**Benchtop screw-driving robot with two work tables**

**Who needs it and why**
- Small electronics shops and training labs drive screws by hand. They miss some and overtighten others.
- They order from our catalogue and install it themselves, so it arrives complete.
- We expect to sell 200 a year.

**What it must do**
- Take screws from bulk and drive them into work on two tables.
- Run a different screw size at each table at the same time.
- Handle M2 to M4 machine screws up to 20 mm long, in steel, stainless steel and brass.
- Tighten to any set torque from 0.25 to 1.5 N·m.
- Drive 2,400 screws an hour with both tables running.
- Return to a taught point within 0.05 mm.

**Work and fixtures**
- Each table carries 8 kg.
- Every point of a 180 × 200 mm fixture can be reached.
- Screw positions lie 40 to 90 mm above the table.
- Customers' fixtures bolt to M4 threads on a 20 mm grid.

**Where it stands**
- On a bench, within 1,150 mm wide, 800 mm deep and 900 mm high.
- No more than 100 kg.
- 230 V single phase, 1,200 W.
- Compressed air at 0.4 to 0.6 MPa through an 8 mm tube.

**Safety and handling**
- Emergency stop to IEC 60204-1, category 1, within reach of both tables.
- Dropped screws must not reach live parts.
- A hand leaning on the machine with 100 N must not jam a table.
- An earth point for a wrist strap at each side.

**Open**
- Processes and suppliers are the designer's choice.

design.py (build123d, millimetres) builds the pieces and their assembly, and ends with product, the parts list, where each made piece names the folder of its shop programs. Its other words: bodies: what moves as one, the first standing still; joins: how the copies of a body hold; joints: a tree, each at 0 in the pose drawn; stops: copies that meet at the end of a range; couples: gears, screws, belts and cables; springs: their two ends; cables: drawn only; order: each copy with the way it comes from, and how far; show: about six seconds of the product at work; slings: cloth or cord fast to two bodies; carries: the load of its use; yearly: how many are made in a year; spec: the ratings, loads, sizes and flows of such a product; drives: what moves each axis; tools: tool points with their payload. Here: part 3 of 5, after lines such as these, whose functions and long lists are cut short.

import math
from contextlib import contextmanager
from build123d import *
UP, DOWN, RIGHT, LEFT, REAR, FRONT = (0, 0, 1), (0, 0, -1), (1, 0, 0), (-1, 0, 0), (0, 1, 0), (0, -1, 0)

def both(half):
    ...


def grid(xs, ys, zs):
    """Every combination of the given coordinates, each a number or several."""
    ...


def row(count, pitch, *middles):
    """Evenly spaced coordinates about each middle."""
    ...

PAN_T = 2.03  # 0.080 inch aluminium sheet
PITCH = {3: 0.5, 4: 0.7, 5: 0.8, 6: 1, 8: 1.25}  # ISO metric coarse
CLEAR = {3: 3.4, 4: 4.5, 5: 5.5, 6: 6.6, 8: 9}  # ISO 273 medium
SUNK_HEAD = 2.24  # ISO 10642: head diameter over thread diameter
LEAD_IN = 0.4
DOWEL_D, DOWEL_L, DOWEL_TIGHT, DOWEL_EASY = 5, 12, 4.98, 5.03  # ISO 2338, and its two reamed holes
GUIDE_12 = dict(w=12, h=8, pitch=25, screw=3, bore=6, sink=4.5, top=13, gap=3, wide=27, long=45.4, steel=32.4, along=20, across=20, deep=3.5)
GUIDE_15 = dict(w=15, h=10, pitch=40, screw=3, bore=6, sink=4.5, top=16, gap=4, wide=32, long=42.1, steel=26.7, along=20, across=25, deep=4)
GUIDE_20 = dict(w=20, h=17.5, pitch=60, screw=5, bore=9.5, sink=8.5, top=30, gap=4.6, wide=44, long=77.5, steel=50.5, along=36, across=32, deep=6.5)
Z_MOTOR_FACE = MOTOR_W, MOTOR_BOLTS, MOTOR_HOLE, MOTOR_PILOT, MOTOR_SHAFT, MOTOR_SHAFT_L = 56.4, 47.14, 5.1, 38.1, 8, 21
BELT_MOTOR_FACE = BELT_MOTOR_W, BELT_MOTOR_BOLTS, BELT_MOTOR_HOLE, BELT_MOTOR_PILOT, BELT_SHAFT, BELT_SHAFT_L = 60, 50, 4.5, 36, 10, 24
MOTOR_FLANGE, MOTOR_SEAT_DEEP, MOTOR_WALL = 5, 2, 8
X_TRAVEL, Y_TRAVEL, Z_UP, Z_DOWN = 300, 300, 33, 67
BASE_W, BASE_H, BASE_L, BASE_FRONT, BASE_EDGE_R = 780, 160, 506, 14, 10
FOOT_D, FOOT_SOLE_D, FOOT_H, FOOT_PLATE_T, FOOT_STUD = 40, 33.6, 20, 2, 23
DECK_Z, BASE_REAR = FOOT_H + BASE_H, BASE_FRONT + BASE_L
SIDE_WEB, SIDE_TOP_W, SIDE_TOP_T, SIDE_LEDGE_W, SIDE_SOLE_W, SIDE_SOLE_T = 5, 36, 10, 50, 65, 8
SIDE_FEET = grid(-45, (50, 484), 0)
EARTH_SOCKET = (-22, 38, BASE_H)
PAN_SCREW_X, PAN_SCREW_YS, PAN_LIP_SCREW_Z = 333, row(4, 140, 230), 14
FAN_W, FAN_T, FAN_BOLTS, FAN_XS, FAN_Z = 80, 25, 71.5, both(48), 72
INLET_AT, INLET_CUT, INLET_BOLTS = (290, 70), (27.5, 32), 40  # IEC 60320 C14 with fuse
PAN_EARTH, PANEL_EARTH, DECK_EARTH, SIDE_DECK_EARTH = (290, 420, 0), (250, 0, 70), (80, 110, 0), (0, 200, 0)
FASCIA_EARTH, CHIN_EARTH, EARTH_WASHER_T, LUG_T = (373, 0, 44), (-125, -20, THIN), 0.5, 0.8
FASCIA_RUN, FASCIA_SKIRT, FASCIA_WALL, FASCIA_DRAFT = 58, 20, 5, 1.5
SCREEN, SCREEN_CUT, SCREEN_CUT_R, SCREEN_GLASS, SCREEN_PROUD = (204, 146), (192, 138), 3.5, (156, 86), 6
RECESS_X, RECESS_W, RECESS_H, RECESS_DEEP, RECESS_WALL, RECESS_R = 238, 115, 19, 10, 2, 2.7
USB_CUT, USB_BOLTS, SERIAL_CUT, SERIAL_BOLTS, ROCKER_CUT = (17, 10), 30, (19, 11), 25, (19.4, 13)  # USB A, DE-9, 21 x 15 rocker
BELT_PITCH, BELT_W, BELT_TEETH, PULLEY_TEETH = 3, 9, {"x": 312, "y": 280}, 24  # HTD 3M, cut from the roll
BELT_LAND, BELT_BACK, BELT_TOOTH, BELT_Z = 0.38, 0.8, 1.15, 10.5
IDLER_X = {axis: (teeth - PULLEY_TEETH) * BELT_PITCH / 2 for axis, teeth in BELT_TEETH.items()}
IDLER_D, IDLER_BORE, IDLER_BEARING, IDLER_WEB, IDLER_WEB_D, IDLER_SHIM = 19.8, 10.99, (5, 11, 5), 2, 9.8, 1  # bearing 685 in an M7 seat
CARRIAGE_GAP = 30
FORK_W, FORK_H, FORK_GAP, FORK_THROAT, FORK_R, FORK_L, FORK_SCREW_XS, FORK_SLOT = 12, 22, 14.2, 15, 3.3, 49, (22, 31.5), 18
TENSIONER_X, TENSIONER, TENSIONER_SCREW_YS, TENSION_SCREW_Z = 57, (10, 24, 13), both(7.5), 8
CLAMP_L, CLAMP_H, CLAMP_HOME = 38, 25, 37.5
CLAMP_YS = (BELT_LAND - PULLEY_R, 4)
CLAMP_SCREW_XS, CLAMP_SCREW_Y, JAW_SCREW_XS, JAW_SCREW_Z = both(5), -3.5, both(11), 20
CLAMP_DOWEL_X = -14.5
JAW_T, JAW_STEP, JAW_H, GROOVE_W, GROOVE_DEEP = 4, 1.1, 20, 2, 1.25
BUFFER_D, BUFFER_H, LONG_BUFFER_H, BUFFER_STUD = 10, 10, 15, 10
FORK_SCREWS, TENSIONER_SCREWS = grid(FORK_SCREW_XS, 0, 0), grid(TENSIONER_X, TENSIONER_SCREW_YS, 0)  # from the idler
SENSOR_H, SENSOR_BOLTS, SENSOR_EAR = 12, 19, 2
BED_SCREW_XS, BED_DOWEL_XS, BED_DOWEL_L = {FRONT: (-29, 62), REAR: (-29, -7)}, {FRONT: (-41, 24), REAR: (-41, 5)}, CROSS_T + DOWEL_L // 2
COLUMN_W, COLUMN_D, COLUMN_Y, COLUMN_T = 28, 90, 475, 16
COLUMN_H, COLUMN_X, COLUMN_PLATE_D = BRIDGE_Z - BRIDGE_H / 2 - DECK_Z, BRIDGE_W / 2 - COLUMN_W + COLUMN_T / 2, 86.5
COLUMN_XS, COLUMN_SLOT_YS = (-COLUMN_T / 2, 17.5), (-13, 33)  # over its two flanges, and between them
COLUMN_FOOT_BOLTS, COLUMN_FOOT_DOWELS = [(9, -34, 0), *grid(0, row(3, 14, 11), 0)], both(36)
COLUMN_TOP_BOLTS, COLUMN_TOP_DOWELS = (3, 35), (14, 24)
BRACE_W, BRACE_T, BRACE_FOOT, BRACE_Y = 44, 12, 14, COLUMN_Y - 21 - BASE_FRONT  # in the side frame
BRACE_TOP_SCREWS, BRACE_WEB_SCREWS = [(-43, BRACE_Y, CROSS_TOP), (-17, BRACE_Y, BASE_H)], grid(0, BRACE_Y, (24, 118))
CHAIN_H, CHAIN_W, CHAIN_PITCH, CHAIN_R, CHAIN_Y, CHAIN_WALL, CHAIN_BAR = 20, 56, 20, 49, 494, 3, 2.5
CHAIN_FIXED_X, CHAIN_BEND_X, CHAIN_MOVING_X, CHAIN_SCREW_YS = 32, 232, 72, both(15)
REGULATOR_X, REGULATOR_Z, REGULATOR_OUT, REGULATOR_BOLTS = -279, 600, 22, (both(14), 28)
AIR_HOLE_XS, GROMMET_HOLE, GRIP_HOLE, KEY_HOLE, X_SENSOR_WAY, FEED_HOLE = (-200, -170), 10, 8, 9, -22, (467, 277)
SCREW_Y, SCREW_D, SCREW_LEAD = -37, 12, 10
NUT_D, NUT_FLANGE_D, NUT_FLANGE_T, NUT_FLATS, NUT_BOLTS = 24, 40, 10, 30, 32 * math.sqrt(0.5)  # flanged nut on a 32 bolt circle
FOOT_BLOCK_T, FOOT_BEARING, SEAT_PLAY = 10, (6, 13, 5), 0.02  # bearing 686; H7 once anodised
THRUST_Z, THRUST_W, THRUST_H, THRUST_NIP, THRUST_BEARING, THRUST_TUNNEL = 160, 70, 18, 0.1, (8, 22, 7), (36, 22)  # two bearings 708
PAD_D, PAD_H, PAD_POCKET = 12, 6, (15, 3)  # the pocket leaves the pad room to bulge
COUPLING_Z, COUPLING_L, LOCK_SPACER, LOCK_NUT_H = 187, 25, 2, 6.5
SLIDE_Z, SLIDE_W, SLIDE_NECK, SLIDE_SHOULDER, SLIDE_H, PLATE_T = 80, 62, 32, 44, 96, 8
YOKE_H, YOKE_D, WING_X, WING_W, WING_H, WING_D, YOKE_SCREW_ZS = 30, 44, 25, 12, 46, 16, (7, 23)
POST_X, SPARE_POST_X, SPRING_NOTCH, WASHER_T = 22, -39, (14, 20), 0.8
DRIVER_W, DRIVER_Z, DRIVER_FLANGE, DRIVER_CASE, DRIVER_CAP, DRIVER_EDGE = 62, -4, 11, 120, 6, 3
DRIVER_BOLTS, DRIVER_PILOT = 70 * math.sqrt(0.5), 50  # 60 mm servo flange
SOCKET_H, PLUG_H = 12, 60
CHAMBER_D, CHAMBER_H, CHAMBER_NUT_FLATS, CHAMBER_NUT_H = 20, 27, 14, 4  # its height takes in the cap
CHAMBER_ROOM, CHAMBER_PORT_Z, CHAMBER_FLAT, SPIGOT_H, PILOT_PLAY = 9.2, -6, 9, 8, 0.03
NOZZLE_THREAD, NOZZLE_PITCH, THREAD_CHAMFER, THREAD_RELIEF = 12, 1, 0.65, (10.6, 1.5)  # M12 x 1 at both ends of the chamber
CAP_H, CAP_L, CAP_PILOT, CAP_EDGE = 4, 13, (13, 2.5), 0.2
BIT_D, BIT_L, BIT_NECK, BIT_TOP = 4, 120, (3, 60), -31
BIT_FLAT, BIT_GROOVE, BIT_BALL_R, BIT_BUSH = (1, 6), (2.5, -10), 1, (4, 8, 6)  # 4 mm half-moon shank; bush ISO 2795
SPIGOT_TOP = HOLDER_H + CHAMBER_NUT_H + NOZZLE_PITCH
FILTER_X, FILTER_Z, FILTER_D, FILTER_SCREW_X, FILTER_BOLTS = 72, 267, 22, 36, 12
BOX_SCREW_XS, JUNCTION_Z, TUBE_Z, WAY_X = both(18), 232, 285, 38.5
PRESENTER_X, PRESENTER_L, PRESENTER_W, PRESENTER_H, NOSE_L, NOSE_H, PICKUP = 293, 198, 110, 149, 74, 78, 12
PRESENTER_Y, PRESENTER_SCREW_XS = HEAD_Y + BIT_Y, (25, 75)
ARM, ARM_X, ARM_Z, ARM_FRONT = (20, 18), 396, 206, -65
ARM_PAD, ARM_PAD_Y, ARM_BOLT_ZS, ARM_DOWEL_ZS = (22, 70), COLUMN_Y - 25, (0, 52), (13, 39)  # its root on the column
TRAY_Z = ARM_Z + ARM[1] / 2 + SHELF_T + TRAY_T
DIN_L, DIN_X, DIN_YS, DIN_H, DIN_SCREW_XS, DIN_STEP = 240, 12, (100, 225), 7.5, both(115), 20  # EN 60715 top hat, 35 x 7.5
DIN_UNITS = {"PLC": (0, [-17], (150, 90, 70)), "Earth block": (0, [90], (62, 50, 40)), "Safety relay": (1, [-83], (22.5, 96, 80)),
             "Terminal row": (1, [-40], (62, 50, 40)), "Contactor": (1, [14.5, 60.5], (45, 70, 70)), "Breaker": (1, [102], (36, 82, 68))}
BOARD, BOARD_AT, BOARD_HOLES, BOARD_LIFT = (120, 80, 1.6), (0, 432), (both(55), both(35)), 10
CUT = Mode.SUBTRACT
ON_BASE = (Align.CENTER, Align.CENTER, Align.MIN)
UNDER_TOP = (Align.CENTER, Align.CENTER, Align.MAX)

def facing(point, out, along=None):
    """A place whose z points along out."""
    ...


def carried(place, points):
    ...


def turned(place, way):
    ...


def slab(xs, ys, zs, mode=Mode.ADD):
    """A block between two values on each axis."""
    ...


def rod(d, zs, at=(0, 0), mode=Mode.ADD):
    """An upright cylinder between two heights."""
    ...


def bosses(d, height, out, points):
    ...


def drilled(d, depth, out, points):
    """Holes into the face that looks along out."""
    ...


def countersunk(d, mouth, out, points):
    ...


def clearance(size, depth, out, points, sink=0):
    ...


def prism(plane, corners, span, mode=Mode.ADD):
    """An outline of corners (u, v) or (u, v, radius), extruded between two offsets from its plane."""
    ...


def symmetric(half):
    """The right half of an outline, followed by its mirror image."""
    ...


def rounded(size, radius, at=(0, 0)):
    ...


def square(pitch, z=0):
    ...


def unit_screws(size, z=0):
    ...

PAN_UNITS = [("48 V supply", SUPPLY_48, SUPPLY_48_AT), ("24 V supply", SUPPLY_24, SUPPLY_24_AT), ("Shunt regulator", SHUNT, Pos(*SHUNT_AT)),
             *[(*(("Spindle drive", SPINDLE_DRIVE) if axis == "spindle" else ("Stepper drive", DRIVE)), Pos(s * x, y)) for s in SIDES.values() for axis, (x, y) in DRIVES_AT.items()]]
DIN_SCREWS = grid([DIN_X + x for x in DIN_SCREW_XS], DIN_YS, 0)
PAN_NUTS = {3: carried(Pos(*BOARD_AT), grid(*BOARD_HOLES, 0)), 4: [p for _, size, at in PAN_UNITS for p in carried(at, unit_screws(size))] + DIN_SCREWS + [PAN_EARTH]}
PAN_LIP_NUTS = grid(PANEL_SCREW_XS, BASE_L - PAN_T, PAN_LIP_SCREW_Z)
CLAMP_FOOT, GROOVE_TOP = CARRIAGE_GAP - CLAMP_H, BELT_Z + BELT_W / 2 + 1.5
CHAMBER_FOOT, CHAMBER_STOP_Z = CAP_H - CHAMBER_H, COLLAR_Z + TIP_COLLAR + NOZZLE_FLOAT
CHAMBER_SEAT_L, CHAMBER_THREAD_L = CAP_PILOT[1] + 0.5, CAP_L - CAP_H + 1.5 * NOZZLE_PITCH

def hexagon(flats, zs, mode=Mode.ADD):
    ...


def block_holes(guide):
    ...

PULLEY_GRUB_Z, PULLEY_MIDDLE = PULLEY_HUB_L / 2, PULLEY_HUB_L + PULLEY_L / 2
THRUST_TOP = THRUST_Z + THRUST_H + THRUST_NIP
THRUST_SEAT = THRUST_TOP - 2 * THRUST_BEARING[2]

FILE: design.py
def make_ball_screw():
    with BuildPart() as screw:
        rod(FOOT_BEARING[0], (FOOT_BLOCK_T - FOOT_BEARING[2] - 1, COUPLING_Z + 11))
        chamfer(screw.edges().filter_by(GeomType.CIRCLE), LEAD_IN)
        rod(FOOT_BEARING[0] + 0.007, (FOOT_BLOCK_T - FOOT_BEARING[2], FOOT_BLOCK_T))  # m5 journal
        rod(THRUST_BEARING[0], (FOOT_BLOCK_T, THRUST_TOP + LOCK_SPACER + LOCK_NUT_H))
        rod(11, (THRUST_Z - 1, THRUST_SEAT))
        rod(SCREW_D, (FOOT_BLOCK_T + 1, THRUST_Z - 1))
    return screw.part


def make_ball_nut():
    with BuildPart() as nut:
        rod(NUT_FLANGE_D, (0, NUT_FLANGE_T))
        slab(both(NUT_FLANGE_D), both(NUT_FLATS / 2), (0, NUT_FLANGE_T), Mode.INTERSECT)
        rod(NUT_D, (1 - YOKE_H, 0))
        rod(SCREW_D, (-YOKE_H, NUT_FLANGE_T), mode=CUT)
        clearance(4, NUT_FLANGE_T, DOWN, square(NUT_BOLTS))
    return nut.part


def make_coupling():
    """A slit beam coupling with two clamp hubs."""
    with BuildPart() as coupling:
        rod(20, (0, COUPLING_L))
        rod(FOOT_BEARING[0], (0, COUPLING_L), mode=CUT)
        rod(MOTOR_SHAFT, (COUPLING_L / 2, COUPLING_L), mode=CUT)
        for k, z in enumerate(row(4, 2, COUPLING_L / 2)):
            slab(both(10), (-3, 10) if k % 2 else (-10, 3), (z - 0.3, z + 0.3), CUT)
        drilled(4.5, 6, FRONT, grid(6.5, -10, (4, COUPLING_L - 4)))
    return coupling.part


def make_slot_sensor():
    with BuildPart() as sensor:
        prism(Plane.XY, rounded((SENSOR_BOLTS + 7, 7), 3), (0, SENSOR_EAR))
        slab(both(3), both(6.7), (0, SENSOR_H))
        slab(both(3), both(3), (SENSOR_H / 2, SENSOR_H), CUT)
        drilled(3.2, SENSOR_EAR, DOWN, grid(both(SENSOR_BOLTS / 2), 0, 0))
    return sensor.part


def chain_pins():
    """The hinge pins (x, z) from the fixed end, out along the bridge, round the bend and back."""
    lower = [(x, 0) for x in range(0, CHAIN_BEND_X - CHAIN_FIXED_X, CHAIN_PITCH)]
    bend = [(CHAIN_BEND_X - CHAIN_FIXED_X + CHAIN_R * math.sin(k * math.pi / 8), CHAIN_R * (1 - math.cos(k * math.pi / 8))) for k in range(9)]
    return lower + bend + [(x, 2 * CHAIN_R) for x, _ in reversed(lower) if x >= CHAIN_MOVING_X - CHAIN_FIXED_X]


def make_drag_chain():
    """Links with lapped side plates and cross bars; the origin is the fixed end's pin."""
    pins, half, r = chain_pins(), CHAIN_W / 2, CHAIN_H / 2
    links = [Pos(*a) * Rot(0, 0, math.degrees(math.atan2(b[1] - a[1], b[0] - a[0]))) for a, b in zip(pins, pins[1:])]
    with BuildSketch() as cheek:  # the outer lap of one link
        Circle(r - 0.3)
        Rectangle(CHAIN_PITCH - 4, CHAIN_H - 0.6, align=(Align.MIN, Align.CENTER))
        Circle(2.5, mode=CUT)
        with Locations((CHAIN_PITCH, 0)):
            Circle(r + 1.2, mode=CUT)
    with BuildPart() as chain:
        with BuildSketch(Plane.XZ):  # cross bars, and the two end plates
            with Locations(*links):
                with Locations(*[(CHAIN_PITCH / 2, z) for z in both(r - CHAIN_BAR / 2)]):
                    Rectangle(8, CHAIN_BAR)
            with Locations(*[(x, z - r + CHAIN_BAR / 2) for x, z in (pins[0], pins[-1])]):
                Rectangle(14, CHAIN_BAR)
        extrude(amount=half - 1.5, both=True)
        bend, moving, band = CHAIN_BEND_X - CHAIN_FIXED_X + CHAIN_R, pins[-1][0] - 7, r - 1
        outer, inner = CHAIN_R + band - 0.5, CHAIN_R - band - 0.5
        for wall, lap in (((half - CHAIN_WALL, half - 1), half - 1), ((1 - half, CHAIN_WALL - half), -half)):
            prism(Plane.XZ, [(-7, -band), (bend + band, -band, outer), (bend + band, 2 * CHAIN_R + band, outer), (moving, 2 * CHAIN_R + band), (moving, 2 * CHAIN_R - band),
                             (bend - band, 2 * CHAIN_R - band, inner), (bend - band, band, inner), (-7, band)], wall)
            with BuildSketch(Plane.XZ.offset(lap)):
                with Locations(*links):
                    add(cheek.sketch)
            extrude(amount=1)
        clearance(4, CHAIN_BAR, DOWN, [(x, y, z - r) for x, z in (pins[0], pins[-1]) for y in CHAIN_SCREW_YS])
    return chain.part


# ================================================================ bought: servo screwdriver
DRIVER_TOP = DRIVER_FLANGE + DRIVER_CASE + DRIVER_CAP
DRIVER_OUTLINE = rounded((DRIVER_W, DRIVER_W), DRIVER_EDGE)


def make_driver_flange():
    with BuildPart() as flange:
        prism(Plane.XY, DRIVER_OUTLINE, (0, DRIVER_FLANGE))
        rod(DRIVER_PILOT, (-3, 0))
        rod(14.1, (-3, DRIVER_FLANGE), mode=CUT)
        drilled(5, 9, DOWN, square(DRIVER_BOLTS))
    return flange.part


def make_driver_case():
    with BuildPart() as case:
        prism(Plane.XY, DRIVER_OUTLINE, (DRIVER_FLANGE, DRIVER_TOP - DRIVER_CAP))
        rod(31, (DRIVER_FLANGE, 86), mode=CUT)  # stator bore
        rod(8.1, (86, 100), mode=CUT)
        rod(48, (100, DRIVER_TOP), mode=CUT)  # encoder room
    return case.part


def make_driver_cap():
    with BuildPart() as cap:
        prism(Plane.XY, DRIVER_OUTLINE, (DRIVER_TOP - DRIVER_CAP, DRIVER_TOP))
        chamfer(cap.edges().group_by(Axis.Z)[-1], 1)
    return cap.part


def make_driver_socket():
    with BuildPart() as socket:
        hexagon(19, (DRIVER_TOP, DRIVER_TOP + 3))
        rod(20, (DRIVER_TOP + 3, DRIVER_TOP + SOCKET_H))
        rod(14, (DRIVER_TOP + 4, DRIVER_TOP + SOCKET_H), mode=CUT)
    return socket.part


def make_driver_spindle():
    """Encoder disc, rotor, shaft and quick chuck: a half-moon socket drives the bit, and two balls hold it until the sprung sleeve is lifted."""
    with BuildPart() as spindle:
        for d, zs in ((36, (106, 108)), (8, (85, 106)), (30, (DRIVER_FLANGE + 0.1, 85.9)), (14, (-4, 12)), (20, (-39, -4)), (12, (-48, -39))):
            rod(d, zs)
        rod(BIT_D, (-48, BIT_TOP), mode=CUT)
        slab(both(BIT_D), (BIT_FLAT[0], BIT_D), (BIT_TOP - BIT_FLAT[1] + 0.5, BIT_TOP))
        with Locations(*grid(both(BIT_GROOVE[0]), 0, BIT_TOP + BIT_GROOVE[1])):
            Sphere(BIT_BALL_R - 0.05)
    return spindle.part


def make_driver_plug():
    with BuildPart() as plug:
        rod(14, (-7, 0))
        rod(16, (0, 31))
        rod(18, (7, 12))
        with Locations((0, 0, 31)):
            Cone(6.5, 5.5, PLUG_H - 31, align=ON_BASE)
        rod(7, (-7, PLUG_H), mode=CUT)
    return plug.part


def make_bit():
    neck_d, neck_l = BIT_NECK
    with BuildPart() as bit:
        rod(BIT_D, (neck_l - BIT_L, 0))
        rod(neck_d, (2 - BIT_L, 0))
        with Locations((0, 0, -BIT_L)):
            Cone(0.6, neck_d / 2, 2, align=ON_BASE)
            with GridLocations(2.7, 2.7, 2, 2):
                Box(2, 2, 3, align=ON_BASE, mode=CUT)
        slab(both(BIT_D), (BIT_FLAT[0], BIT_D), (-BIT_FLAT[1], 0), CUT)
        with Locations((0, 0, BIT_GROOVE[1])):
            Torus(BIT_GROOVE[0], BIT_BALL_R, mode=CUT)
    return bit.part


# ================================================================ bought: air
FILTER_YS, BOX_D = (-35, 20), 22


def make_vacuum_filter():
    """A bowl filter on its clip, which reaches toward -x; both ports look to the rear."""
    reach = FILTER_X - FILTER_SCREW_X
    with BuildPart() as bowl:
        bosses(FILTER_D, FILTER_YS[1] - FILTER_YS[0], REAR, [(0, FILTER_YS[0], 0)])
        chamfer(bowl.edges().filter_by(GeomType.CIRCLE), 1.5)
        bosses(13, 3, FRONT, [(0, FILTER_YS[0], 0)])
        drilled(5, 8, FRONT, [(0, FILTER_YS[0] - 3, 0)])
        bosses(FILTER_D + 3, 10, REAR, [(0, -3, 0)])
        slab((-reach - 5, 0), (0, 3), both(10))
        clearance(3, 3, FRONT, grid(-reach, 0, both(FILTER_BOLTS / 2)))
    return bowl.part


def make_ejector():
    """Solenoid valve, ejector and vacuum switch in one block.."""
    with BuildPart() as ejector:
        slab((-26, 44), (0, BOX_D), both(11))
        slab((-12, 10), (BOX_D, BOX_D + 3), both(9))
        bosses(11, 4, REAR, [(36, BOX_D, 0)])
        clearance(3, BOX_D, REAR, grid(BOX_SCREW_XS, BOX_D, 0), 4)
    return ejector.part


def make_junction_box():
    with BuildPart() as box:
        prism(Plane.XZ, rounded((89, 20), 3), (-BOX_D, 0))
        bosses(10, 4, REAR, grid(both(36), BOX_D, 0))
        clearance(3, BOX_D, REAR, grid(BOX_SCREW_XS, BOX_D, 0), 4)
    return box.part


FITTING_L = 16


def make_vacuum_fitting():
    with BuildPart() as fitting:
        hexagon(8, (0, 5))
        rod(8, (5, FITTING_L))
        rod(5, (-3.5, 0))
        rod(2.5, (-3.5, FITTING_L), mode=CUT)
        rod(4, (4, FITTING_L), mode=CUT)
    return fitting.part


def make_regulator():
    """Bracket, regulator, gauge, water separator and a two-way outlet."""
    with BuildPart() as regulator:
        slab(both(22), (0, 2), (-18, 36))
        prism(Plane.XY, rounded((82, 40), 4, (-21, REGULATOR_OUT)), both(18))
        rod(32, (-62, 0), (0, REGULATOR_OUT))
        rod(34, (-52, 0), (-42, REGULATOR_OUT))
        rod(8, (-60, 0), (-42, REGULATOR_OUT))
        bosses(34, 16, REAR, [(0, REGULATOR_OUT + 20, 0)])
        bosses(14, 20, LEFT, [(-62, REGULATOR_OUT, 0)])
        drilled(8, 15, LEFT, [(-82, REGULATOR_OUT, 0)])
        bosses(12, 22, RIGHT, grid(20, (REGULATOR_OUT, REGULATOR_OUT + 10), 0))
        clearance(4, 2, FRONT, grid(REGULATOR_BOLTS[0], 0, REGULATOR_BOLTS[1]))
    return regulator.part


def make_regulator_knob():
    with BuildPart() as knob:
        rod(29, (-94, -62), (0, REGULATOR_OUT))
        fillet(knob.edges().sort_by(Axis.Z)[0], 3)
        with Locations((0, REGULATOR_OUT, -94)):
            with PolarLocations(15, 12):
                Cylinder(1.6, 26, align=ON_BASE, mode=CUT)
    return knob.part


# ================================================================ bought: screw presenter
HOPPER_LEAN = 3
PRESENTER_OUTLINE = [(0, 0), (PRESENTER_L, 0), (PRESENTER_L, PRESENTER_H, 7), (NOSE_L + HOPPER_LEAN, PRESENTER_H, 9), (NOSE_L, NOSE_H, 4), (0, NOSE_H, 4)]
PRESENTER_SIDE_T, LID_XS = 3, (102, 160)
LID_TAB_XS, LID_TAB_ZS = row(2, 25, sum(LID_XS) / 2), (PRESENTER_H - 12, PRESENTER_H - 2)


def make_presenter_body():
    half = PRESENTER_W / 2 - PRESENTER_SIDE_T
    with BuildPart() as body:
        prism(Plane.XZ, PRESENTER_OUTLINE, both(half))
        slab(LID_XS, both(half), (PRESENTER_H - 3, PRESENTER_H), CUT)
        slab((LID_XS[0] + 3, LID_XS[1] - 3), both(half - 8), (NOSE_H, PRESENTER_H), CUT)  # hopper
        slab((PICKUP - 2, NOSE_L - 5), both(2), (NOSE_H - 22, NOSE_H), CUT)  # the shanks hang here
        drilled(4, 9, DOWN, grid(PRESENTER_SCREW_XS, 0, 0))
    return body.part


def make_presenter_side():
    """A side panel, with its sunk screws and the notch for the lid's finger tab."""
    screws = [(8, 38), (40, 72), (82, 125), (176, 143), (190, 34), (172, 16)]
    with BuildPart() as side:
        prism(Plane.XZ, PRESENTER_OUTLINE, both(PRESENTER_SIDE_T / 2))
        slab(LID_TAB_XS, both(PRESENTER_SIDE_T), LID_TAB_ZS, CUT)
        drilled(4, PRESENTER_SIDE_T, REAR, [(90, PRESENTER_SIDE_T / 2, 70)])  # for the key that sets the rail
        for out in (FRONT, REAR):
            face, floor = ([(x, out[1] * (PRESENTER_SIDE_T / 2 - deep), z) for x, z in screws] for deep in (0, 1))
            drilled(7, 1, out, face)
            bosses(5.4, 0.9, out, floor)
            drilled(2, 0.8, out, face)
    return side.part


def make_presenter_lid():
    with BuildPart() as lid:
        slab(LID_XS, both(PRESENTER_W / 2 - PRESENTER_SIDE_T), (PRESENTER_H - 3, PRESENTER_H))
        rod(15, (PRESENTER_H, PRESENTER_H + 2), (sum(LID_XS) / 2 - 5, 0))
        for y in both((PRESENTER_W - PRESENTER_SIDE_T) / 2):
            slab(LID_TAB_XS, row(2, PRESENTER_SIDE_T, y), LID_TAB_ZS)
    return lid.part

def make_presenter_escapement():
    """The separating disc with its notches, the rail, and the gate that holds the screws down."""
    disc_x, disc_r = PICKUP + 14, 14
    with BuildPart() as escapement:
        slab((4, NOSE_L - 5), both(26), (NOSE_H, NOSE_H + 2))
        rod(2 * disc_r + 3, (NOSE_H, NOSE_H + 5), (disc_x, 0))
        slab((disc_x + disc_r + 2, NOSE_L - 5), both(5), (NOSE_H, NOSE_H + 5))
        prism(Plane.XZ, rounded((26, 16), 3, (NOSE_L - 18, NOSE_H + 12)), both(9))
        for out in (FRONT, REAR):
            bosses(7, 4, out, grid(row(2, 11, NOSE_L - 18), out[1] * 9, NOSE_H + 12))
        bosses(6, 4, UP, grid((9, 26, 43), both(21), NOSE_H + 2))
        with Locations((disc_x, 0, NOSE_H + 5)):
            with PolarLocations(disc_r + 1, 4):
                Box(4.7, 2.7, 5, align=UNDER_TOP, mode=CUT)
    return escapement.part


def make_presenter_controls():
    """Its switch, lamp, counter display, front guide and supply socket."""
    with BuildPart() as controls:
        slab((172, 186), (-40, -20), (PRESENTER_H, PRESENTER_H + 3))
        rod(5, (PRESENTER_H, PRESENTER_H + 2), (180, 30))
        slab((-1.5, 0), both(18), (40, NOSE_H - 6))
        with Locations(Pos(NOSE_L, 0, NOSE_H) * Rot(0, math.degrees(math.atan2(HOPPER_LEAN, PRESENTER_H - NOSE_H)), 0)):
            slab((-1, 0), both(30), (24, 60))
            slab((-1, -0.5), both(18), (42, 56), CUT)
            bosses(7, 1, LEFT, grid(-1, row(3, 16), 32))
        bosses(10, 6, RIGHT, [(PRESENTER_L, 0, FEED_HOLE[1] - TRAY_Z)])
    return controls.part


# ================================================================ bought: controls
SCREEN_CLAMP_YS = both(30)


def make_touchscreen():
    with BuildPart() as screen:
        prism(Plane.XY, rounded(SCREEN, 4), (0, SCREEN_PROUD))
        chamfer(screen.edges().group_by(Axis.Z)[-1], 1.5)
        slab(both(SCREEN[0] / 2 - 3), (-46, 50), (SCREEN_PROUD - 0.5, SCREEN_PROUD), CUT)
        slab(both(SCREEN_GLASS[0] / 2), row(2, SCREEN_GLASS[1], 2), (SCREEN_PROUD - 2, SCREEN_PROUD), CUT)
        slab(both(SCREEN_GLASS[0] / 2 + 3), row(2, SCREEN_GLASS[1] + 6, 2), (SCREEN_PROUD - 3, SCREEN_PROUD - 2), CUT)
        prism(Plane.XY, rounded([v - 1 for v in SCREEN_CUT], 4), (-15, 0))
        with Locations(*grid(both(SCREEN_CUT[0] / 2 - 0.5), SCREEN_CLAMP_YS, -11.5)):  # slots for the clamps
            Box(6, 8, 3, mode=CUT)
        prism(Plane.XY, rounded((170, 90), 4, (0, -15)), (-28, 0))
    return screen.part


def make_screen_glass():
    with BuildPart() as glass:
        slab(both(SCREEN_GLASS[0] / 2), row(2, SCREEN_GLASS[1], 2), (SCREEN_PROUD - 2, SCREEN_PROUD - 0.5))
        slab(both(SCREEN_GLASS[0] / 2 + 3), row(2, SCREEN_GLASS[1] + 6, 2), (SCREEN_PROUD - 3, SCREEN_PROUD - 2))
    return glass.part


def make_screen_clamp():
    """It hooks into the case, and its screw bears on the back of the fascia.."""
    with BuildPart() as clamp:
        slab((0, 11), both(6), (-15, -10))
        slab((-3, 0), both(4), (-13, -10))
        rod(4, (-20, -FASCIA_WALL), (7, 0))
        rod(7, (-23, -20), (7, 0))
    return clamp.part


def make_button_body():
    with BuildPart() as body:
        rod(25, (0, 2))
        chamfer(body.edges().sort_by(Axis.Z)[-1], 1.2)
        rod(22, (-20, 0))
        rod(18, (-32, -20))
        rod(17, (-2, 2), mode=CUT)
        rod(19, (-2, -1), mode=CUT)
    return body.part


def make_button_cap():
    with BuildPart() as cap:
        rod(17, (-2, 2.6))
        fillet(cap.edges().sort_by(Axis.Z)[-1], 0.6)
        rod(19, (-2, -1))
    return cap.part


def make_stop_body():
    with BuildPart() as body:
        rod(29, (0, 12))
        rod(22, (-20, 0))
    return body.part


def make_stop_mushroom():
    with BuildPart() as mushroom:
        rod(40, (19, 30))
        fillet(mushroom.edges().sort_by(Axis.Z)[-1], 4)
        rod(26, (12, 19))
        rod(18, (29, 30), mode=CUT)
    return mushroom.part


def make_stop_disc():
    with BuildPart() as disc:
        rod(18, (29, 30.5))
        fillet(disc.edges().sort_by(Axis.Z)[-1], 0.5)
    return disc.part


def make_stop_contacts():
    """Two normally closed contacts.."""
    with BuildPart() as contacts:
        slab(both(17), both(15), (-44, -20))
        slab(both(1), both(15), (-44, -26), CUT)
    return contacts.part


def make_panel_port(cut, bolts):
    """A USB or D-sub socket that is screwed on behind the recess."""
    with BuildPart() as port:
        prism(Plane.XY, rounded((bolts + 8, 12), 3), (-RECESS_WALL - 6, -RECESS_WALL))
        prism(Plane.XY, rounded([v - 0.6 for v in cut], 1.8), (-22, 1))
        slab(both(cut[0] / 2 - 2), both(cut[1] / 2 - 2), (-7, 1), CUT)
        slab(both(cut[0] / 2 - 3), (0, 2), (-7, 0.5))
        drilled(3, 6, UP, grid(both(bolts / 2), 0, -RECESS_WALL))
    return port.part


def make_power_switch():
    with BuildPart() as switch:
        prism(Plane.XY, rounded((21, 15), 1), (0, 2))
        prism(Plane.XY, rounded([v - 0.2 for v in ROCKER_CUT], 0.3), (-18, 0))
        prism(Plane.XZ, symmetric([(ROCKER_CUT[0] / 2 - 0.2, -9), (ROCKER_CUT[0] / 2 + 0.4, -RECESS_WALL - 0.05)]), both(3))  # snap barbs
        slab(both(7.5), both(5), (0, 2), CUT)
    return switch.part


def make_power_rocker():
    with BuildPart() as rocker:
        prism(Plane.XZ, [(-7.5, 0), (7.5, 0), (7.5, 5), (0, 3), (-7.5, 2.5)], both(5))
    return rocker.part


def make_earth_socket():
    """A 4 mm socket for the operator's wrist strap."""
    with BuildPart() as socket:
        rod(18, (0, 1.5))
        rod(8, (-16, 0))
        rod(4, (-12, 1.5), mode=CUT)
    return socket.part


# ================================================================ bought: electrics
UNIT_FOOT = 2


def make_pan_unit(size, finned=False):
    """A drive or a supply: a case on a foot plate, with a terminal strip on top."""
    width, length, height = size
    with BuildPart() as unit:
        slab(both(width / 2), both(length / 2), (0, UNIT_FOOT))
        slab(both(width / 2), both(length / 2 - 11), (0, height - 8 * finned))
        if finned:
            slab(both(6), both(length / 2 - 14), (0, height))
            for z in row(5, 10, height / 2 - 4):
                slab((width / 2 - 6, width / 2), both(length / 2), (z - 3, z + 3), CUT)
        else:
            for y in row(6, 12, 20):
                slab(both(width / 2 - 15), (y - 2, y + 2), (height - 2, height), CUT)
        clearance(4, UNIT_FOOT, DOWN, unit_screws(size))
    return unit.part


def make_din_rail():
    with BuildPart() as rail:
        prism(Plane.YZ, symmetric([(13.5, 0), (13.5, DIN_H - 1), (17.5, DIN_H - 1), (17.5, DIN_H), (12.5, DIN_H), (12.5, 1)]), both(DIN_L / 2))
        clearance(4, 1, DOWN, grid(DIN_SCREW_XS, 0, 0))
    return rail.part


def make_din_unit(name):
    """A stepped case whose foot clips round the rail; terminals lie on its two shoulders."""
    width, length, height = DIN_UNITS[name][2]
    shoulder = height - DIN_STEP
    with BuildPart() as unit:
        prism(Plane.YZ, symmetric([(17.6, 0), (17.6, -1.05), (17, -1.05), (17.6, -4), (length / 2, -4), (length / 2, shoulder), (length / 2 - 14, shoulder), (length / 2 - 14, height)]), both(width / 2))
        drilled(4, 2, UP, grid(row(int(width // 10), 10), both(length / 2 - 11), shoulder))
    return unit.part


def make_fan():
    with BuildPart() as fan:
        prism(Plane.XY, rounded((FAN_W, FAN_W), 4), (0, FAN_T))
        rod(FAN_W - 4, (0, FAN_T), mode=CUT)
        rod(32, (0, FAN_T - 2))
        slab(both(FAN_W / 2), both(2), (0, 3))
        slab(both(2), both(FAN_W / 2), (0, 3))
        with Locations((0, 0, FAN_T / 2 + 1)):
            with PolarLocations(25, 7):
                Box(22, 17, 1.2, rotation=(50, 0, 0))
        clearance(4, FAN_T, DOWN, square(FAN_BOLTS))
    return fan.part


INLET_FLANGE = 3


def make_mains_inlet():
    """Fitted from outside, with its fuse drawer under the pins; z points out of the panel."""
    screws = grid(both(INLET_BOLTS / 2), 0, INLET_FLANGE)
    with BuildPart() as inlet:
        prism(Plane.XY, symmetric([(15.5, -18, 2), (25, -3, 4), (25, 3, 4), (15.5, 18, 2)]), (0, INLET_FLANGE))
        prism(Plane.XY, rounded([v - 0.4 for v in INLET_CUT], 2.3), (-24, 0))
        prism(Plane.XY, symmetric([(12.3, -3.3), (12.3, 8.3), (7.3, 13.3)]), (-13.5, INLET_FLANGE), CUT)
        for x, y in ((-7, 3), (0, 7), (7, 3)):
            slab((x - 1, x + 1), (y - 2, y + 2), (-32, 1.5))
        slab(both(12), (-14, -6), (INLET_FLANGE - 0.5, INLET_FLANGE), CUT)
        clearance(3, INLET_FLANGE, UP, screws)
        countersunk(CLEAR[3], SUNK_HEAD * 3, UP, screws)
    return inlet.part


def make_earth_lug():
    with BuildPart() as lug:
        rod(9, (0, LUG_T))
        slab(both(2.5), (0, 16), (0, LUG_T))
        slab(both(2.5), (8, 16), (0, 5))
        rod(4.3, (0, LUG_T), mode=CUT)
    return lug.part


# ================================================================ interface board
def make_interface_board():
    """The maker's own board: 24 V fuse, 12 V for the presenters, and switches for two valves and two brakes."""
    with BuildPart() as board:
        Box(*BOARD, align=ON_BASE)
        drilled(3.2, BOARD[2], DOWN, grid(*BOARD_HOLES, 0))
    return board.part


# ================================================================ list of pieces
AL, PROFILE, PLATE, SHEET = "aluminium 6061-T6", "aluminium 6063-T6", "aluminium 5052-H32", "steel DC01"
WHITE, BLACK, SILVER, ZINC = "#e4e4e2 paint", "#2b2b2f anodised", "aluminium", "zinc steel"
pieces = {}


def made(material, finish, *names):
    for name in names:
        pieces[name] = {"folder": name.lower().replace(" ", "_"), "material": material, "finish": finish}


def bought(name, sold_as, material, finish, grams, threads=(), **more):
    pieces[name] = {"bought": sold_as, "material": material, "finish": finish, "grams": grams, **({"threads": list(threads)} if threads else {}), **more}


def threads(size, points, way, length, male=False, pitch=None):
    return [{"male": male, "d": size, "pitch": pitch or PITCH[size], "from": list(p), "to": [a + length * b for a, b in zip(p, way)]} for p in points]


made(PROFILE, WHITE, "Left side frame", "Right side frame", "Bridge beam")
made("aluminium A356", WHITE, "Fascia")
made(AL, WHITE, "Left column", "Right column", "Left end plate", "Right end plate", "Y cover strip")
made(SHEET, WHITE, "Rear panel", "Chin plate", "Y strip cap", "Y side guard", "Y belt guard", "Left column cover", "Right column cover", "Bridge rear cover", "Z housing")
made(PLATE, WHITE, "Bridge front cover")
made(PLATE, "#d4d4d2 paint", "Deck", "Side deck")
made(PLATE, SILVER, "Floor pan")
made(SHEET, ZINC, "Long flag", "Short flag", "Bearing retainer", "Chain bracket")
made(AL, SILVER, "Front cross member", "Rear cross member", "Y bed", "Saddle", "Y end block", "Idler fork", "Idler roller", "Tensioner", "Belt clamp", "Belt jaw", "X carriage",
     "Z back plate", "Z foot block", "Z thrust block", "Z motor plate", "Z slide", "Z yoke", "Tool plate", "Column brace", "X stop block")
made(AL, BLACK, "Table", "Gusset", "Float bar", "Driver mount", "Nozzle holder", "Left shelf arm", "Right shelf arm", "Shelf plate", "Presenter tray", "Tray tab", "Tray end stop")
made("stainless steel 303", "stainless steel", "Vacuum chamber")
made("phosphor bronze", "nickel", "Nozzle cap")
made("stainless steel 420", "stainless steel", "Nozzle tip")
made("spring steel", "bright steel", "Float spring", "Nozzle spring")
made("FR4", "green plastic", "Interface board")
pieces["Vacuum chamber"]["threads"] = (threads(NOZZLE_THREAD, [(0, 0, CHAMBER_FOOT + CHAMBER_SEAT_L)], UP, CHAMBER_THREAD_L - CHAMBER_SEAT_L, pitch=NOZZLE_PITCH)
                                       + threads(NOZZLE_THREAD, [(0, 0, SPIGOT_TOP)], DOWN, SPIGOT_TOP - SPIGOT_H - THREAD_RELIEF[1], True, NOZZLE_PITCH)
                                       + threads(5, [(0, CHAMBER_FLAT, CHAMBER_PORT_Z)], FRONT, 5))
pieces["Tool plate"]["threads"] = threads(4, [(POST_X, -PLATE_T / 2, SPRING_NOTCH[1]), (SPARE_POST_X, -PLATE_T / 2, 0)], UP, 14.5)
pieces["Nozzle cap"]["threads"] = threads(NOZZLE_THREAD, [(0, 0, CAP_L)], DOWN, CAP_L - CAP_H - CAP_PILOT[1] - THREAD_RELIEF[1], True, NOZZLE_PITCH)

ORIGIN = [(0, 0, 0)]
for axis, guide, sold_as, rail_grams, block_grams in (("X", GUIDE_15, "miniature 15, standard, 740 long, 4.61 kN", 784, 59), ("Y", GUIDE_20, "20, standard, 480 long, 17.8 kN", 1060, 300),
                                                      ("Z", GUIDE_12, "miniature 12, long, 200 long, 3.72 kN", 130, 54), ("Float", GUIDE_12, "miniature 12, long, 120 long, 3.72 kN", 78, 54)):
    bought(f"{axis} rail", f"profile rail and carriage {sold_as}", "bearing steel", "ground steel", rail_grams)
    bought(f"{axis} guide block", f"profile rail and carriage {sold_as}", "bearing steel", "ground steel", block_grams, threads(guide["screw"], block_holes(guide), DOWN, guide["deep"]))
BELT_MOTOR = "closed-loop NEMA 24 stepper motor, 60 x 76, D shaft 10, 1.9 N m, 48 V 2.8 A, 1000-line encoder, side load 260 N at 20 mm"
Z_MOTOR = "closed-loop NEMA 23 stepper motor, 56 x 56, D shaft 8, 1.2 N m, 48 V 2.8 A, 1000-line encoder, 24 V power-off brake 1 N m"
FOOT = "rubber foot with stud 40 x 20, M8 x 23, 75 kg"
BALL_SCREW = "ball screw and nut 12 x 10, thread 148 long, 3.8 kN"
SCREWDRIVER = "servo screwdriver motor 48 V 200 W, 3000 rpm, 0.2 to 1.8 N m, serial encoder, quick chuck for 4 mm half-moon bits, M16 hybrid plug with 16 A power contacts"
PRESENTER = "rotary screw presenter 12 V 6 W, 198 x 110 x 149"
TOUCHSCREEN = "7 inch touch panel 800 x 480, 24 V 7 W, cut-out 192 x 138"
PUSH_BUTTON = "panel push button 22, momentary, flush, lit 24 V"
STOP = "emergency stop 22, mushroom 40, twist release, 2 NC"
POWER_SWITCH = "lit rocker switch 21 x 15, 10 A 230 V, for panels 0.8 to 3"
REGULATOR = "air regulator with water separator and gauge, 0.1 to 0.8 MPa, inlet 8, two outlets 6"
bought("Belt motor", BELT_MOTOR, "laminated steel", "black paint", 1050)
bought("Belt motor rotor", BELT_MOTOR, "steel", "ground steel", 350)
bought("Z motor", Z_MOTOR, "laminated steel", "black paint", 950)
bought("Z motor rotor", Z_MOTOR, "steel", "ground steel", 220)
bought("Pulley", "timing pulley HTD 3M, 24 teeth, 9 mm belt, bore 10", "aluminium", "aluminium", 14.3,
       threads(4, [(BELT_SHAFT / 2, 0, PULLEY_GRUB_Z)], RIGHT, 4) + threads(4, [(0, BELT_SHAFT / 2, PULLEY_GRUB_Z)], REAR, 4))
for name, axis, grams in (("Belt", "y", 22), ("X belt", "x", 24)):
    bought(name, f"timing belt round-tooth 3 mm, 9 wide, open, {BELT_TEETH[axis] * BELT_PITCH} long, steel cords", "rubber", "black rubber", grams, flexible=True)
bought("Ball screw", BALL_SCREW, "bearing steel", "bright steel", 145, threads(SCREW_D, [(0, 0, FOOT_BLOCK_T + 1)], UP, THRUST_Z - FOOT_BLOCK_T - 2, True, SCREW_LEAD) + threads(8, [(0, 0, THRUST_TOP + 1)], UP, 7, True, 1))
bought("Ball nut", BALL_SCREW, "bearing steel", "grey steel", 137, threads(SCREW_D, [(0, 0, NUT_FLANGE_T)], DOWN, NUT_FLANGE_T + YOKE_H - 1, pitch=SCREW_LEAD))
bought("Coupling", "beam coupling with clamp hubs, 20 x 25, bores 6 and 8, 1.5 N m", "aluminium", "aluminium", 17)
for name, sold_as in (("Idler bearing", "BEARING 685"), ("Foot bearing", "BEARING 686")):
    pieces[f"{name} inner"], pieces[f"{name} outer"] = {"bought": sold_as}, {"bought": sold_as}
bought("Thrust bearing inner", "angular contact ball bearing 708, 8 x 22 x 7", "bearing steel", "ground steel", 4)
bought("Thrust bearing outer", "angular contact ball bearing 708, 8 x 22 x 7", "bearing steel", "ground steel", 8)
bought("Idler spacer", "spacer ring 5 x 6.8 x 2", "steel", "bright steel", 0.3)
bought("Idler shim", "spacer ring 5 x 6.8 x 1", "steel", "bright steel", 0.15)
bought("Lock spacer", "spacer ring 8 x 12 x 2", "steel", "bright steel", 1)
bought("Lock nut", "bearing lock nut RN8, M8 x 1, 14 square x 6.5, with set screw", "steel", "blackened steel", 7, threads(8, ORIGIN, UP, LOCK_NUT_H, pitch=1))
bought("Post sleeve", "stainless tube 5 x 0.4, cut to 48", "stainless steel", "stainless steel", 2.2)
bought("Bit bush", "sintered bronze bush 4 x 8 x 6, oil-soaked", "sintered bronze", "bronze", 1.5)
bought("Chamber nut", "panel nut M12 x 1, 14 across flats, 4 high", "stainless steel", "stainless steel", 2, threads(NOZZLE_THREAD, ORIGIN, UP, CHAMBER_NUT_H, pitch=NOZZLE_PITCH))
for name, height, grams in (("End buffer", BUFFER_H, 2.2), ("Long end buffer", LONG_BUFFER_H, 2.7)):
    bought(name, f"rubber stop buffer {BUFFER_D} x {height}, 80 Shore A, stud M4 x {BUFFER_STUD}", "rubber", "black rubber", grams, threads(4, ORIGIN, DOWN, BUFFER_STUD, True))
bought("Rubber pad", f"self-adhesive polyurethane stop buffer {PAD_D} x {PAD_H}, 90 Shore A", "rubber PU", "black rubber", 0.8)
bought("Foot", FOOT, "rubber", "black rubber", 23)
bought("Foot stud", FOOT, "steel", ZINC, 25.4, threads(8, ORIGIN, UP, FOOT_STUD, True))
bought("Home sensor", "slotted optical sensor 24 V, NPN, slot 6", "PBT", "black plastic", 4)
bought("Drag chain", "cable drag chain 15 x 50 inside, pitch 20, bend radius 49, 26 links, with strain-relief end brackets", "PA6", "black plastic", 190, flexible=True)
bought("Driver flange", SCREWDRIVER, "aluminium", BLACK, 130, threads(5, square(DRIVER_BOLTS), UP, 9))
bought("Driver case", SCREWDRIVER, "aluminium", "#06a9d6 paint", 750)
bought("Driver cap", SCREWDRIVER, "aluminium", BLACK, 50)
bought("Driver socket", SCREWDRIVER, "brass", "chrome", 15)
bought("Driver plug", SCREWDRIVER, "PA6", "black plastic", 20)
bought("Driver spindle", SCREWDRIVER, "steel", "bright steel", 400)
bought("Bit", "screwdriver bit PH1, ground 4 mm half-moon shank, 3 x 60 neck, 120 long", "tool steel", "bright steel", 9)
bought("Vacuum filter", "vacuum filter with clip, push-in ports 4", "PC", "#dedad4 plastic", 30)
bought("Ejector", "vacuum ejector with solenoid valve 24 V 1 W and vacuum switch, push-in ports 6 and 4", "PBT", "grey plastic", 75)
bought("Junction box", "sensor and actuator junction box 24 V, four ports", "PBT", "black plastic", 55)
bought("Vacuum fitting", "push-in fitting M5, tube 4", "brass", "chrome", 4, threads(5, ORIGIN, DOWN, 3.5, True))
bought("Air regulator", REGULATOR, "aluminium", "light grey paint", 420)
bought("Regulator knob", REGULATOR, "acetal", "black plastic", 15)
bought("Cord grip", "strain relief bushing, round hole 8, round cord 3.8", "PA6", "black plastic", 0.5)
bought("Lead clip", "nylon P-clip 7 mm, 10 wide, M4, natural", "PA6", "white plastic", 0.7)
bought("Air grommet", "rubber grommet, hole 10, bore 7, panel 2", "rubber", "black rubber", 0.7)
bought("Presenter body", PRESENTER, "ABS", "#dcdcd8 plastic", 2650, threads(4, grid(PRESENTER_SCREW_XS, 0, 0), UP, 9))
bought("Presenter side", PRESENTER, "ABS", "#333137 plastic", 90)
bought("Presenter lid", PRESENTER, "PC", "#8e8c8c plastic", 22)
bought("Presenter escapement", PRESENTER, "stainless steel", "stainless steel", 130)
bought("Presenter controls", PRESENTER, "ABS", "black plastic", 10)
bought("Touchscreen", TOUCHSCREEN, "ABS", "#3c3c40 plastic", 480)
bought("Screen glass", TOUCHSCREEN, "glass", "#1f7fe8 plastic", 50)
bought("Screen clamp", "mounting clip with jack screw for a touch panel", "steel", ZINC, 6)
bought("Button body", PUSH_BUTTON, "stainless steel", "stainless steel", 24, threads(22, ORIGIN, DOWN, 20, True, 1))
bought("Button nut", PUSH_BUTTON, "brass", "chrome", 4, threads(22, ORIGIN, UP, 3, pitch=1))
for colour, shade in (("Green", "#35c46a"), ("Yellow", "#e8b800"), ("Blue", "#3f9fdc")):
    bought(f"{colour} button", PUSH_BUTTON, "PC", f"{shade} plastic", 1.5)
bought("Stop body", STOP, "PA6", "black plastic", 18, threads(22, ORIGIN, DOWN, 20, True, 1))
bought("Stop mushroom", STOP, "PC", "#ee2530 plastic", 12)
bought("Stop disc", STOP, "PC", "#8a8f96 plastic", 0.5)
bought("Stop nut", STOP, "PA6", "black plastic", 2, threads(22, ORIGIN, UP, 6, pitch=1))
bought("Stop contacts", STOP, "PA6", "dark grey plastic", 24)
bought("USB port", "panel USB A socket, two M3 at 30", "PVC", "dark grey plastic", 10, threads(3, grid(both(USB_BOLTS / 2), 0, -RECESS_WALL), DOWN, 6))
bought("Serial port", "panel D-sub socket DE-9, two M3 at 25", "PBT", "#2c78b4 plastic", 12, threads(3, grid(both(SERIAL_BOLTS / 2), 0, -RECESS_WALL), DOWN, 6))
bought("Power switch", POWER_SWITCH, "PA6", "black plastic", 4)
bought("Power rocker", POWER_SWITCH, "PC", "#12a884 plastic", 1)
bought("Earth socket", "4 mm earth socket for a wrist strap, M8", "brass", "grey steel", 8, threads(8, ORIGIN, DOWN, 16, True))
bought("48 V supply", "enclosed power supply 230 V to 48 V 1600 W, 33 A, with soft start and fan, 300 x 85 x 41, with foot plate", "aluminium", "aluminium", 1900)
bought("Shunt regulator", "shunt regulator 48 V, clamps at 54 V, with braking resistor and 10 mF buffer capacitor", "aluminium", "black paint", 260)
bought("24 V supply", "enclosed power supply 230 V to 24 V 150 W, 159 x 97 x 30, with foot plate", "aluminium", "aluminium", 480)
bought("Stepper drive", "closed-loop stepper driver 48 V, 5 A peak, pulse and direction", "aluminium", "black paint", 280)
bought("Spindle drive", "servo driver 48 V, 15 A peak, torque control over RS-485", "aluminium", "dark grey paint", 420)
bought("DIN rail", "top-hat rail EN 60715, 35 x 7.5, 240 long", "steel", ZINC, 81)
bought("PLC", "PLC 24 V 12 W, six pulse axes, 32 inputs, 24 outputs, RS-485, for top-hat rail", "ABS", "light grey plastic", 550)
bought("Safety relay", "two-channel safety relay 24 V, two instant and two delayed contacts, feedback loop, for top-hat rail", "PA6", "yellow plastic", 170)
bought("Contactor", "contactor 230 V 20 A, coil 24 V, with mirror contact, for top-hat rail", "PA6", "dark grey plastic", 330)
bought("Breaker", "two-pole circuit breaker 230 V C10, for top-hat rail", "PA6", "white plastic", 210)
bought("Terminal row", "fused distribution block 48 V 63 A, two poles, six 5 A and three 10 A blade fuses, for top-hat rail", "PA6", "grey plastic", 110)
bought("Earth block", "earth terminal block, twelve ways, for top-hat rail", "PA6", "green plastic", 70)
bought("Fan", "axial fan 80 x 80 x 25, 24 V 2 W, 64 m3/h", "PBT", "black plastic", 75)
bought("Mains inlet", "IEC appliance inlet C14, 230 V, with slow fuse 10 A, screwed, 4.8 mm tabs", "PA6", "black plastic", 18)
bought("Earth lug", "ring terminal M4 for the earth wire", "copper", "bright steel", 1)
bought("Earth washer", "serrated lock washer DIN 6798 A 4.3", "steel", ZINC, 0.2)
bought("Standoff", "hexagon standoff M3 x 10, male and female", "brass", "brass", 2, threads(3, ORIGIN, DOWN, 5, True) + threads(3, [(0, 0, BOARD_LIFT)], DOWN, 6))
for name, standard in (("Dowel", f"ISO2338 5x{DOWEL_L}"), ("Idler pin", f"ISO2338 5x{FORK_H}"), ("Pulley set screw", "ISO4026 M4x4"), ("Post washer", "ISO7089 M4"), ("Fork washer", "ISO7089 M4"),
                       ("Float stop nut", "ISO10511 M4"), ("Jam nut", "ISO4035 M4"), ("Earth nut", "ISO4032 M4"), ("Fan nut", "ISO10511 M4"), ("Inlet nut", "ISO10511 M3"),
                       ("Clinch nut M3", "CLINCH M3"), ("Clinch nut M4", "CLINCH M4"), ("Bed dowel", f"ISO2338 5x{BED_DOWEL_L}")):
    pieces[name] = {"bought": standard}


# ================================================================ assembly
# Set screws, and all screws on drives, guides and moving bodies, go in with medium thread lock.
places, lugs, bodies, joins = {}, {}, {"frame": []}, []
joints, stops, couples, springs, drives, tools, slings = [], [], [], [], [], [], []
order = []
bench = [order]  # the lists of steps that are being written, the innermost group last
group_names = []


class Jig:
    """Places copies in one frame of reference and on one body, and records the steps in order."""

    def __init__(self, place=Location(), body="frame"):
        self.place, self.body = place, body
        bodies.setdefault(body, [])

    def at(self, place=Location(), body=None):
        return Jig(self.place * place, body or self.body)

    def point(self, *p):
        return [round(v, 4) for v in (self.place * Pos(*p)).position]

    def way(self, way):
        return list(turned(self.place, way))

    def copy(self, name, place=Location()):
        places.setdefault(name, []).append(self.place * place)
        bodies[self.body].append(f"{name}-{len(places[name])}")
        return bodies[self.body][-1]

    def step(self, copies, *moves, **more):
        """The moves lead from the copies' places outward: a way, a length, a way, a length."""
        if len(moves) == 2:
            more |= {"from": self.way(moves[0]), "travel": moves[1]}
        elif moves:
            more["path"] = [[v * length for v in self.way(way)] for way, length in zip(moves[::2], moves[1::2])]
        bench[-1].append({"put": copies, **more})

    def fit(self, name, place=Location(), *moves, **more):
        copy = self.copy(name, place)
        self.step([copy], *moves, **more)
        return copy

    @contextmanager
    def group(self, name, *moves):
        group_names.append(name)
        name = f"{name} {group_names.count(name)}"
        bench.append([])
        yield
        steps = bench.pop()
        bench[-1].append({"group": name, "steps": steps})
        self.step([f"@{name}"], *moves)

    def screws(self, size, length, out, points, lift=0, kind="Cap", then=()):
        """Screws whose heads bear at lift from the points, along out."""
        name = f"{kind} screw M{size}x{length}"
        pieces[name] = {"bought": f"{dict(Cap='ISO4762', Button='ISO7380', Sunk='ISO10642', Hex='ISO4017')[kind]} M{size}x{length}"}
        copies = [self.copy(name, facing(p, out) * Pos(0, 0, lift)) for p in points]
        self.step(copies, out, length + 2 + max(-lift, 0), *then)
        return copies

    def dowels(self, host, out, points):
        pins = [self.copy("Dowel", facing(p, out) * Pos(0, 0, -DOWEL_L / 2)) for p in points]
        self.step(pins, out, DOWEL_L)
        joins.extend([pin, host, "press"] for pin in pins)

    def pads(self, host, out, points):
        pads = [self.copy("Rubber pad", facing(p, tuple(-v for v in out)) * Pos(0, 0, PAD_POCKET[1])) for p in points]
        self.step(pads, out, 10)
        joins.extend([pad, host, "glue"] for pad in pads)
        return pads

    def several(self, name, out, points, travel):
        copies = [self.copy(name, facing(p, out)) for p in points]
        self.step(copies, out, travel)
        return copies

    def clinch(self, host, size, out, points):
        joins.extend([nut, host, "press"] for nut in self.several(f"Clinch nut M{size}", out, points, 8))

    def earth(self, name, place, sheet=0):
        """A lug on a serrated washer, with a screw of its own: into a thread, or through a sheet into a nut."""
        point, top = self.at(place), (0, 0, EARTH_WASHER_T + LUG_T)
        if sheet:
            point.screws(4, 8, DOWN, ORIGIN, sheet, "Button")
        point.fit("Earth washer", Location(), UP, 12)
        point.fit("Earth lug", Pos(0, 0, EARTH_WASHER_T), UP, 12)
        if sheet:
            point.fit("Earth nut", Pos(*top), UP, 12)
        else:
            point.screws(4, 6, UP, [top])
        lugs[name] = point.at(Pos(0, 0, EARTH_WASHER_T + 2.5))

    def bearing(self, name, place, inner_body, *moves):
        rings = [self.at(body=inner_body).copy(f"{name} inner", place), self.copy(f"{name} outer", place)]
        self.step(rings, *moves)
        return rings

    def joint(self, name, kind, on, axis, travel=None, **more):
        joints.append({"name": name, "type": kind, "on": on.body, "moves": self.body, "at": self.point(0, 0, 0), "axis": self.way(axis), **({"range": list(travel)} if travel else {}), **more})

    def rail(self, name, guide, holes):
        self.fit(name, Location(), UP, 60)
        self.screws(guide["screw"], {12: 10, 15: 12, 20: 25}[guide["w"]], UP, grid(row(holes, guide["pitch"]), 0, guide["h"]), -guide["sink"])

    def sensor(self):
        self.fit("Home sensor", Location(), UP, 60)
        self.screws(3, 8, UP, grid(both(SENSOR_BOLTS / 2), 0, SENSOR_EAR), 0, "Button")


def stop(joint, at, *between):
    stops.append({"joint": joint, "at": at, "between": list(between)})


def fit_belt_drive(jig, axis, carriage, clamp_x, sense):
    """Motor, pulley, idler, belt and clamp; sense is 1 if the axis counts from the motor toward the idler."""
    rotor, fork = jig.at(body=f"{axis} rotor"), jig.at(Pos(IDLER_X[axis[0]], 0, 0))
    idler, rider, face = fork.at(Pos(0, 0, BELT_Z), f"{axis} idler"), jig.at(Pos(clamp_x, 0, 0), carriage), Pos(0, 0, -MOTOR_WALL)
    with jig.group("belt motor", DOWN, 140):
        motor = [jig.copy("Belt motor", face * Rot(0, 0, 180 if axis[0] == "x" else -90)), rotor.copy("Belt motor rotor", face)]
        jig.step(motor)
        hub = rotor.at(Pos(0, 0, BELT_Z - PULLEY_MIDDLE))
        pulley = hub.fit("Pulley", Location(), UP, 25)
        hub.fit("Pulley set screw", facing((0, BELT_SHAFT / 2 + 3.5, PULLEY_GRUB_Z), REAR), REAR, 15)
        hub.fit("Pulley set screw", facing((BELT_SHAFT / 2 + 4, 0, PULLEY_GRUB_Z), RIGHT), RIGHT, 15)
    jig.screws(4, 12, DOWN, square(BELT_MOTOR_BOLTS, -MOTOR_WALL), MOTOR_FLANGE)
    with fork.group("idler", UP, 60):
        yoke = fork.fit("Idler fork")
        with fork.group("idler roller", REAR, 30):
            roller = idler.fit("Idler roller")
            for out in (DOWN, UP):
                if out == UP:
                    fork.fit("Idler spacer", Pos(0, 0, BELT_Z - IDLER_WEB / 2), UP, 15)
                _, outer = idler.bearing("Idler bearing", facing((0, 0, out[2] * IDLER_WEB / 2), out), jig.body, out, 15)
                joins.append([outer, roller, "press"])
                fork.fit("Idler shim", facing((0, 0, BELT_Z + out[2] * (IDLER_WEB / 2 + IDLER_BEARING[2])), out), out, 10)
        joins.append([fork.fit("Idler pin", Location(), UP, 25), yoke, "press"])
    belt = jig.fit("X belt" if axis[0] == "x" else "Belt", Pos(0, 0, BELT_Z), in_place="threaded")
    fork.several("Fork washer", UP, carried(Pos(0, 0, FORK_H), FORK_SCREWS), 60)
    fork.screws(4, 30, UP, FORK_SCREWS, FORK_H + WASHER_T)
    fork.fit("Tensioner", Pos(TENSIONER_X, 0, 0), UP, 60)
    fork.screws(4, 20, UP, TENSIONER_SCREWS, TENSIONER[2])
    # With the cover strip or the bridge's front cover off, a spanner sets the belt to 60 N a span
    fork.screws(4, 20, RIGHT, [(TENSIONER_X + TENSIONER[0] / 2, 0, TENSION_SCREW_Z)], 0, "Hex", then=(UP, 60))
    with rider.group("belt clamp", UP, 60):
        clamp = rider.fit("Belt clamp")
        rider.dowels(clamp, UP, [(CLAMP_DOWEL_X, CLAMP_SCREW_Y, CARRIAGE_GAP)])
        rider.fit("Belt jaw", Pos(0, CLAMP_YS[0], CLAMP_FOOT), FRONT, 10)
        rider.screws(3, 10, FRONT, grid(JAW_SCREW_XS, CLAMP_YS[0], JAW_SCREW_Z), JAW_T)
    rotor.joint(f"{axis} motor", "hinge", jig, UP)
    idler.joint(f"{axis} idler", "hinge", jig, UP)
    couples.append({"follows": f"{axis} motor", "drive": axis, "ratio": sense * 360 / (PULLEY_TEETH * BELT_PITCH), "between": [pulley, clamp], "belt": belt})
    couples.append({"follows": f"{axis} idler", "drive": f"{axis} motor", "between": [roller, pulley], "belt": belt})
    drives.append({"joint": axis, "by": motor, "rated": 80, "peak": 115, "speed": 800})  # of 1.9 N m holding, half is left at 667 rpm and 70% at low speed
    return clamp, sorted(sense * (x - clamp_x) for x in (CLAMP_HOME, CLAMP_HOME + X_TRAVEL))


def fit_electrics(pan):
    under = pan.at(Pos(0, 0, -PAN_T))
    sheet = under.fit("Floor pan")
    under.clinch(sheet, 4, FRONT, PAN_LIP_NUTS)
    for size, points in PAN_NUTS.items():
        under.clinch(sheet, size, DOWN, points)
    for name, size, at in PAN_UNITS:
        pan.fit(name, at, UP, 120)
        pan.at(at).screws(4, 6, UP, unit_screws(size, UNIT_FOOT))
    rails = [pan.fit("DIN rail", Pos(DIN_X, y), UP, 120) for y in DIN_YS]
    pan.screws(4, 6, UP, DIN_SCREWS, 1)
    for name, (rail, xs, _) in DIN_UNITS.items():
        for x in xs:
            joins.append([pan.fit(name, Pos(x, DIN_YS[rail], DIN_H), UP, 120), rails[rail], "snap"])
    board = pan.at(Pos(*BOARD_AT))
    board.step([board.copy("Standoff", Pos(*p)) for p in grid(*BOARD_HOLES, 0)], UP, 120)
    board.fit("Interface board", Pos(0, 0, BOARD_LIFT), UP, 120)
    board.screws(3, 6, UP, grid(*BOARD_HOLES, BOARD_LIFT + BOARD[2]))
    pan.earth("pan", Pos(*PAN_EARTH))


def fit_side(world, side):
    """A side frame with its brace and column."""
    frame, column = world.at(Pos(side * BASE_W / 2, BASE_FRONT, FOOT_H)), world.at(Pos(side * COLUMN_X, COLUMN_Y, DECK_Z))
    out = (side, 0, 0)

    def handed(points):
        return [(side * x, y, z) for x, y, z in points]

    with world.group("side", out, 90):
        frame.fit(f"{HAND[side]} side frame")
        frame.fit("Column brace", Pos(0, BRACE_Y, 0) * Rot(0, 0, 90 - 90 * side), (-side, 0, 0), 70)
        frame.screws(5, 20, UP, handed(BRACE_TOP_SCREWS), 0, "Sunk")
        frame.screws(5, 16, out, BRACE_WEB_SCREWS, 0, "Sunk")
        with column.group("column", UP, 20):
            post = column.fit(f"{HAND[side]} column")
            column.dowels(post, DOWN, grid(0, COLUMN_FOOT_DOWELS, 0))
            column.dowels(post, UP, grid(0, COLUMN_TOP_DOWELS, COLUMN_H))
            column.dowels(post, out, grid(side * COLUMN_XS[1], ARM_PAD_Y - COLUMN_Y, [ARM_Z - DECK_Z + z for z in ARM_DOWEL_ZS]))
        column.at(Pos(0, 0, -BASE_H)).screws(8, 25, DOWN, handed(COLUMN_FOOT_BOLTS), SIDE_TOP_T - BASE_H)
        frame.fit("Earth socket", Pos(side * EARTH_SOCKET[0], *EARTH_SOCKET[1:]), UP, 25)
    PAN.screws(4, 8, UP, grid(side * PAN_SCREW_X, PAN_SCREW_YS, 0))
    for x, y, z in SIDE_FEET:
        frame.step([frame.copy(name, Pos(side * x, y, z)) for name in ("Foot", "Foot stud")], DOWN, 25)
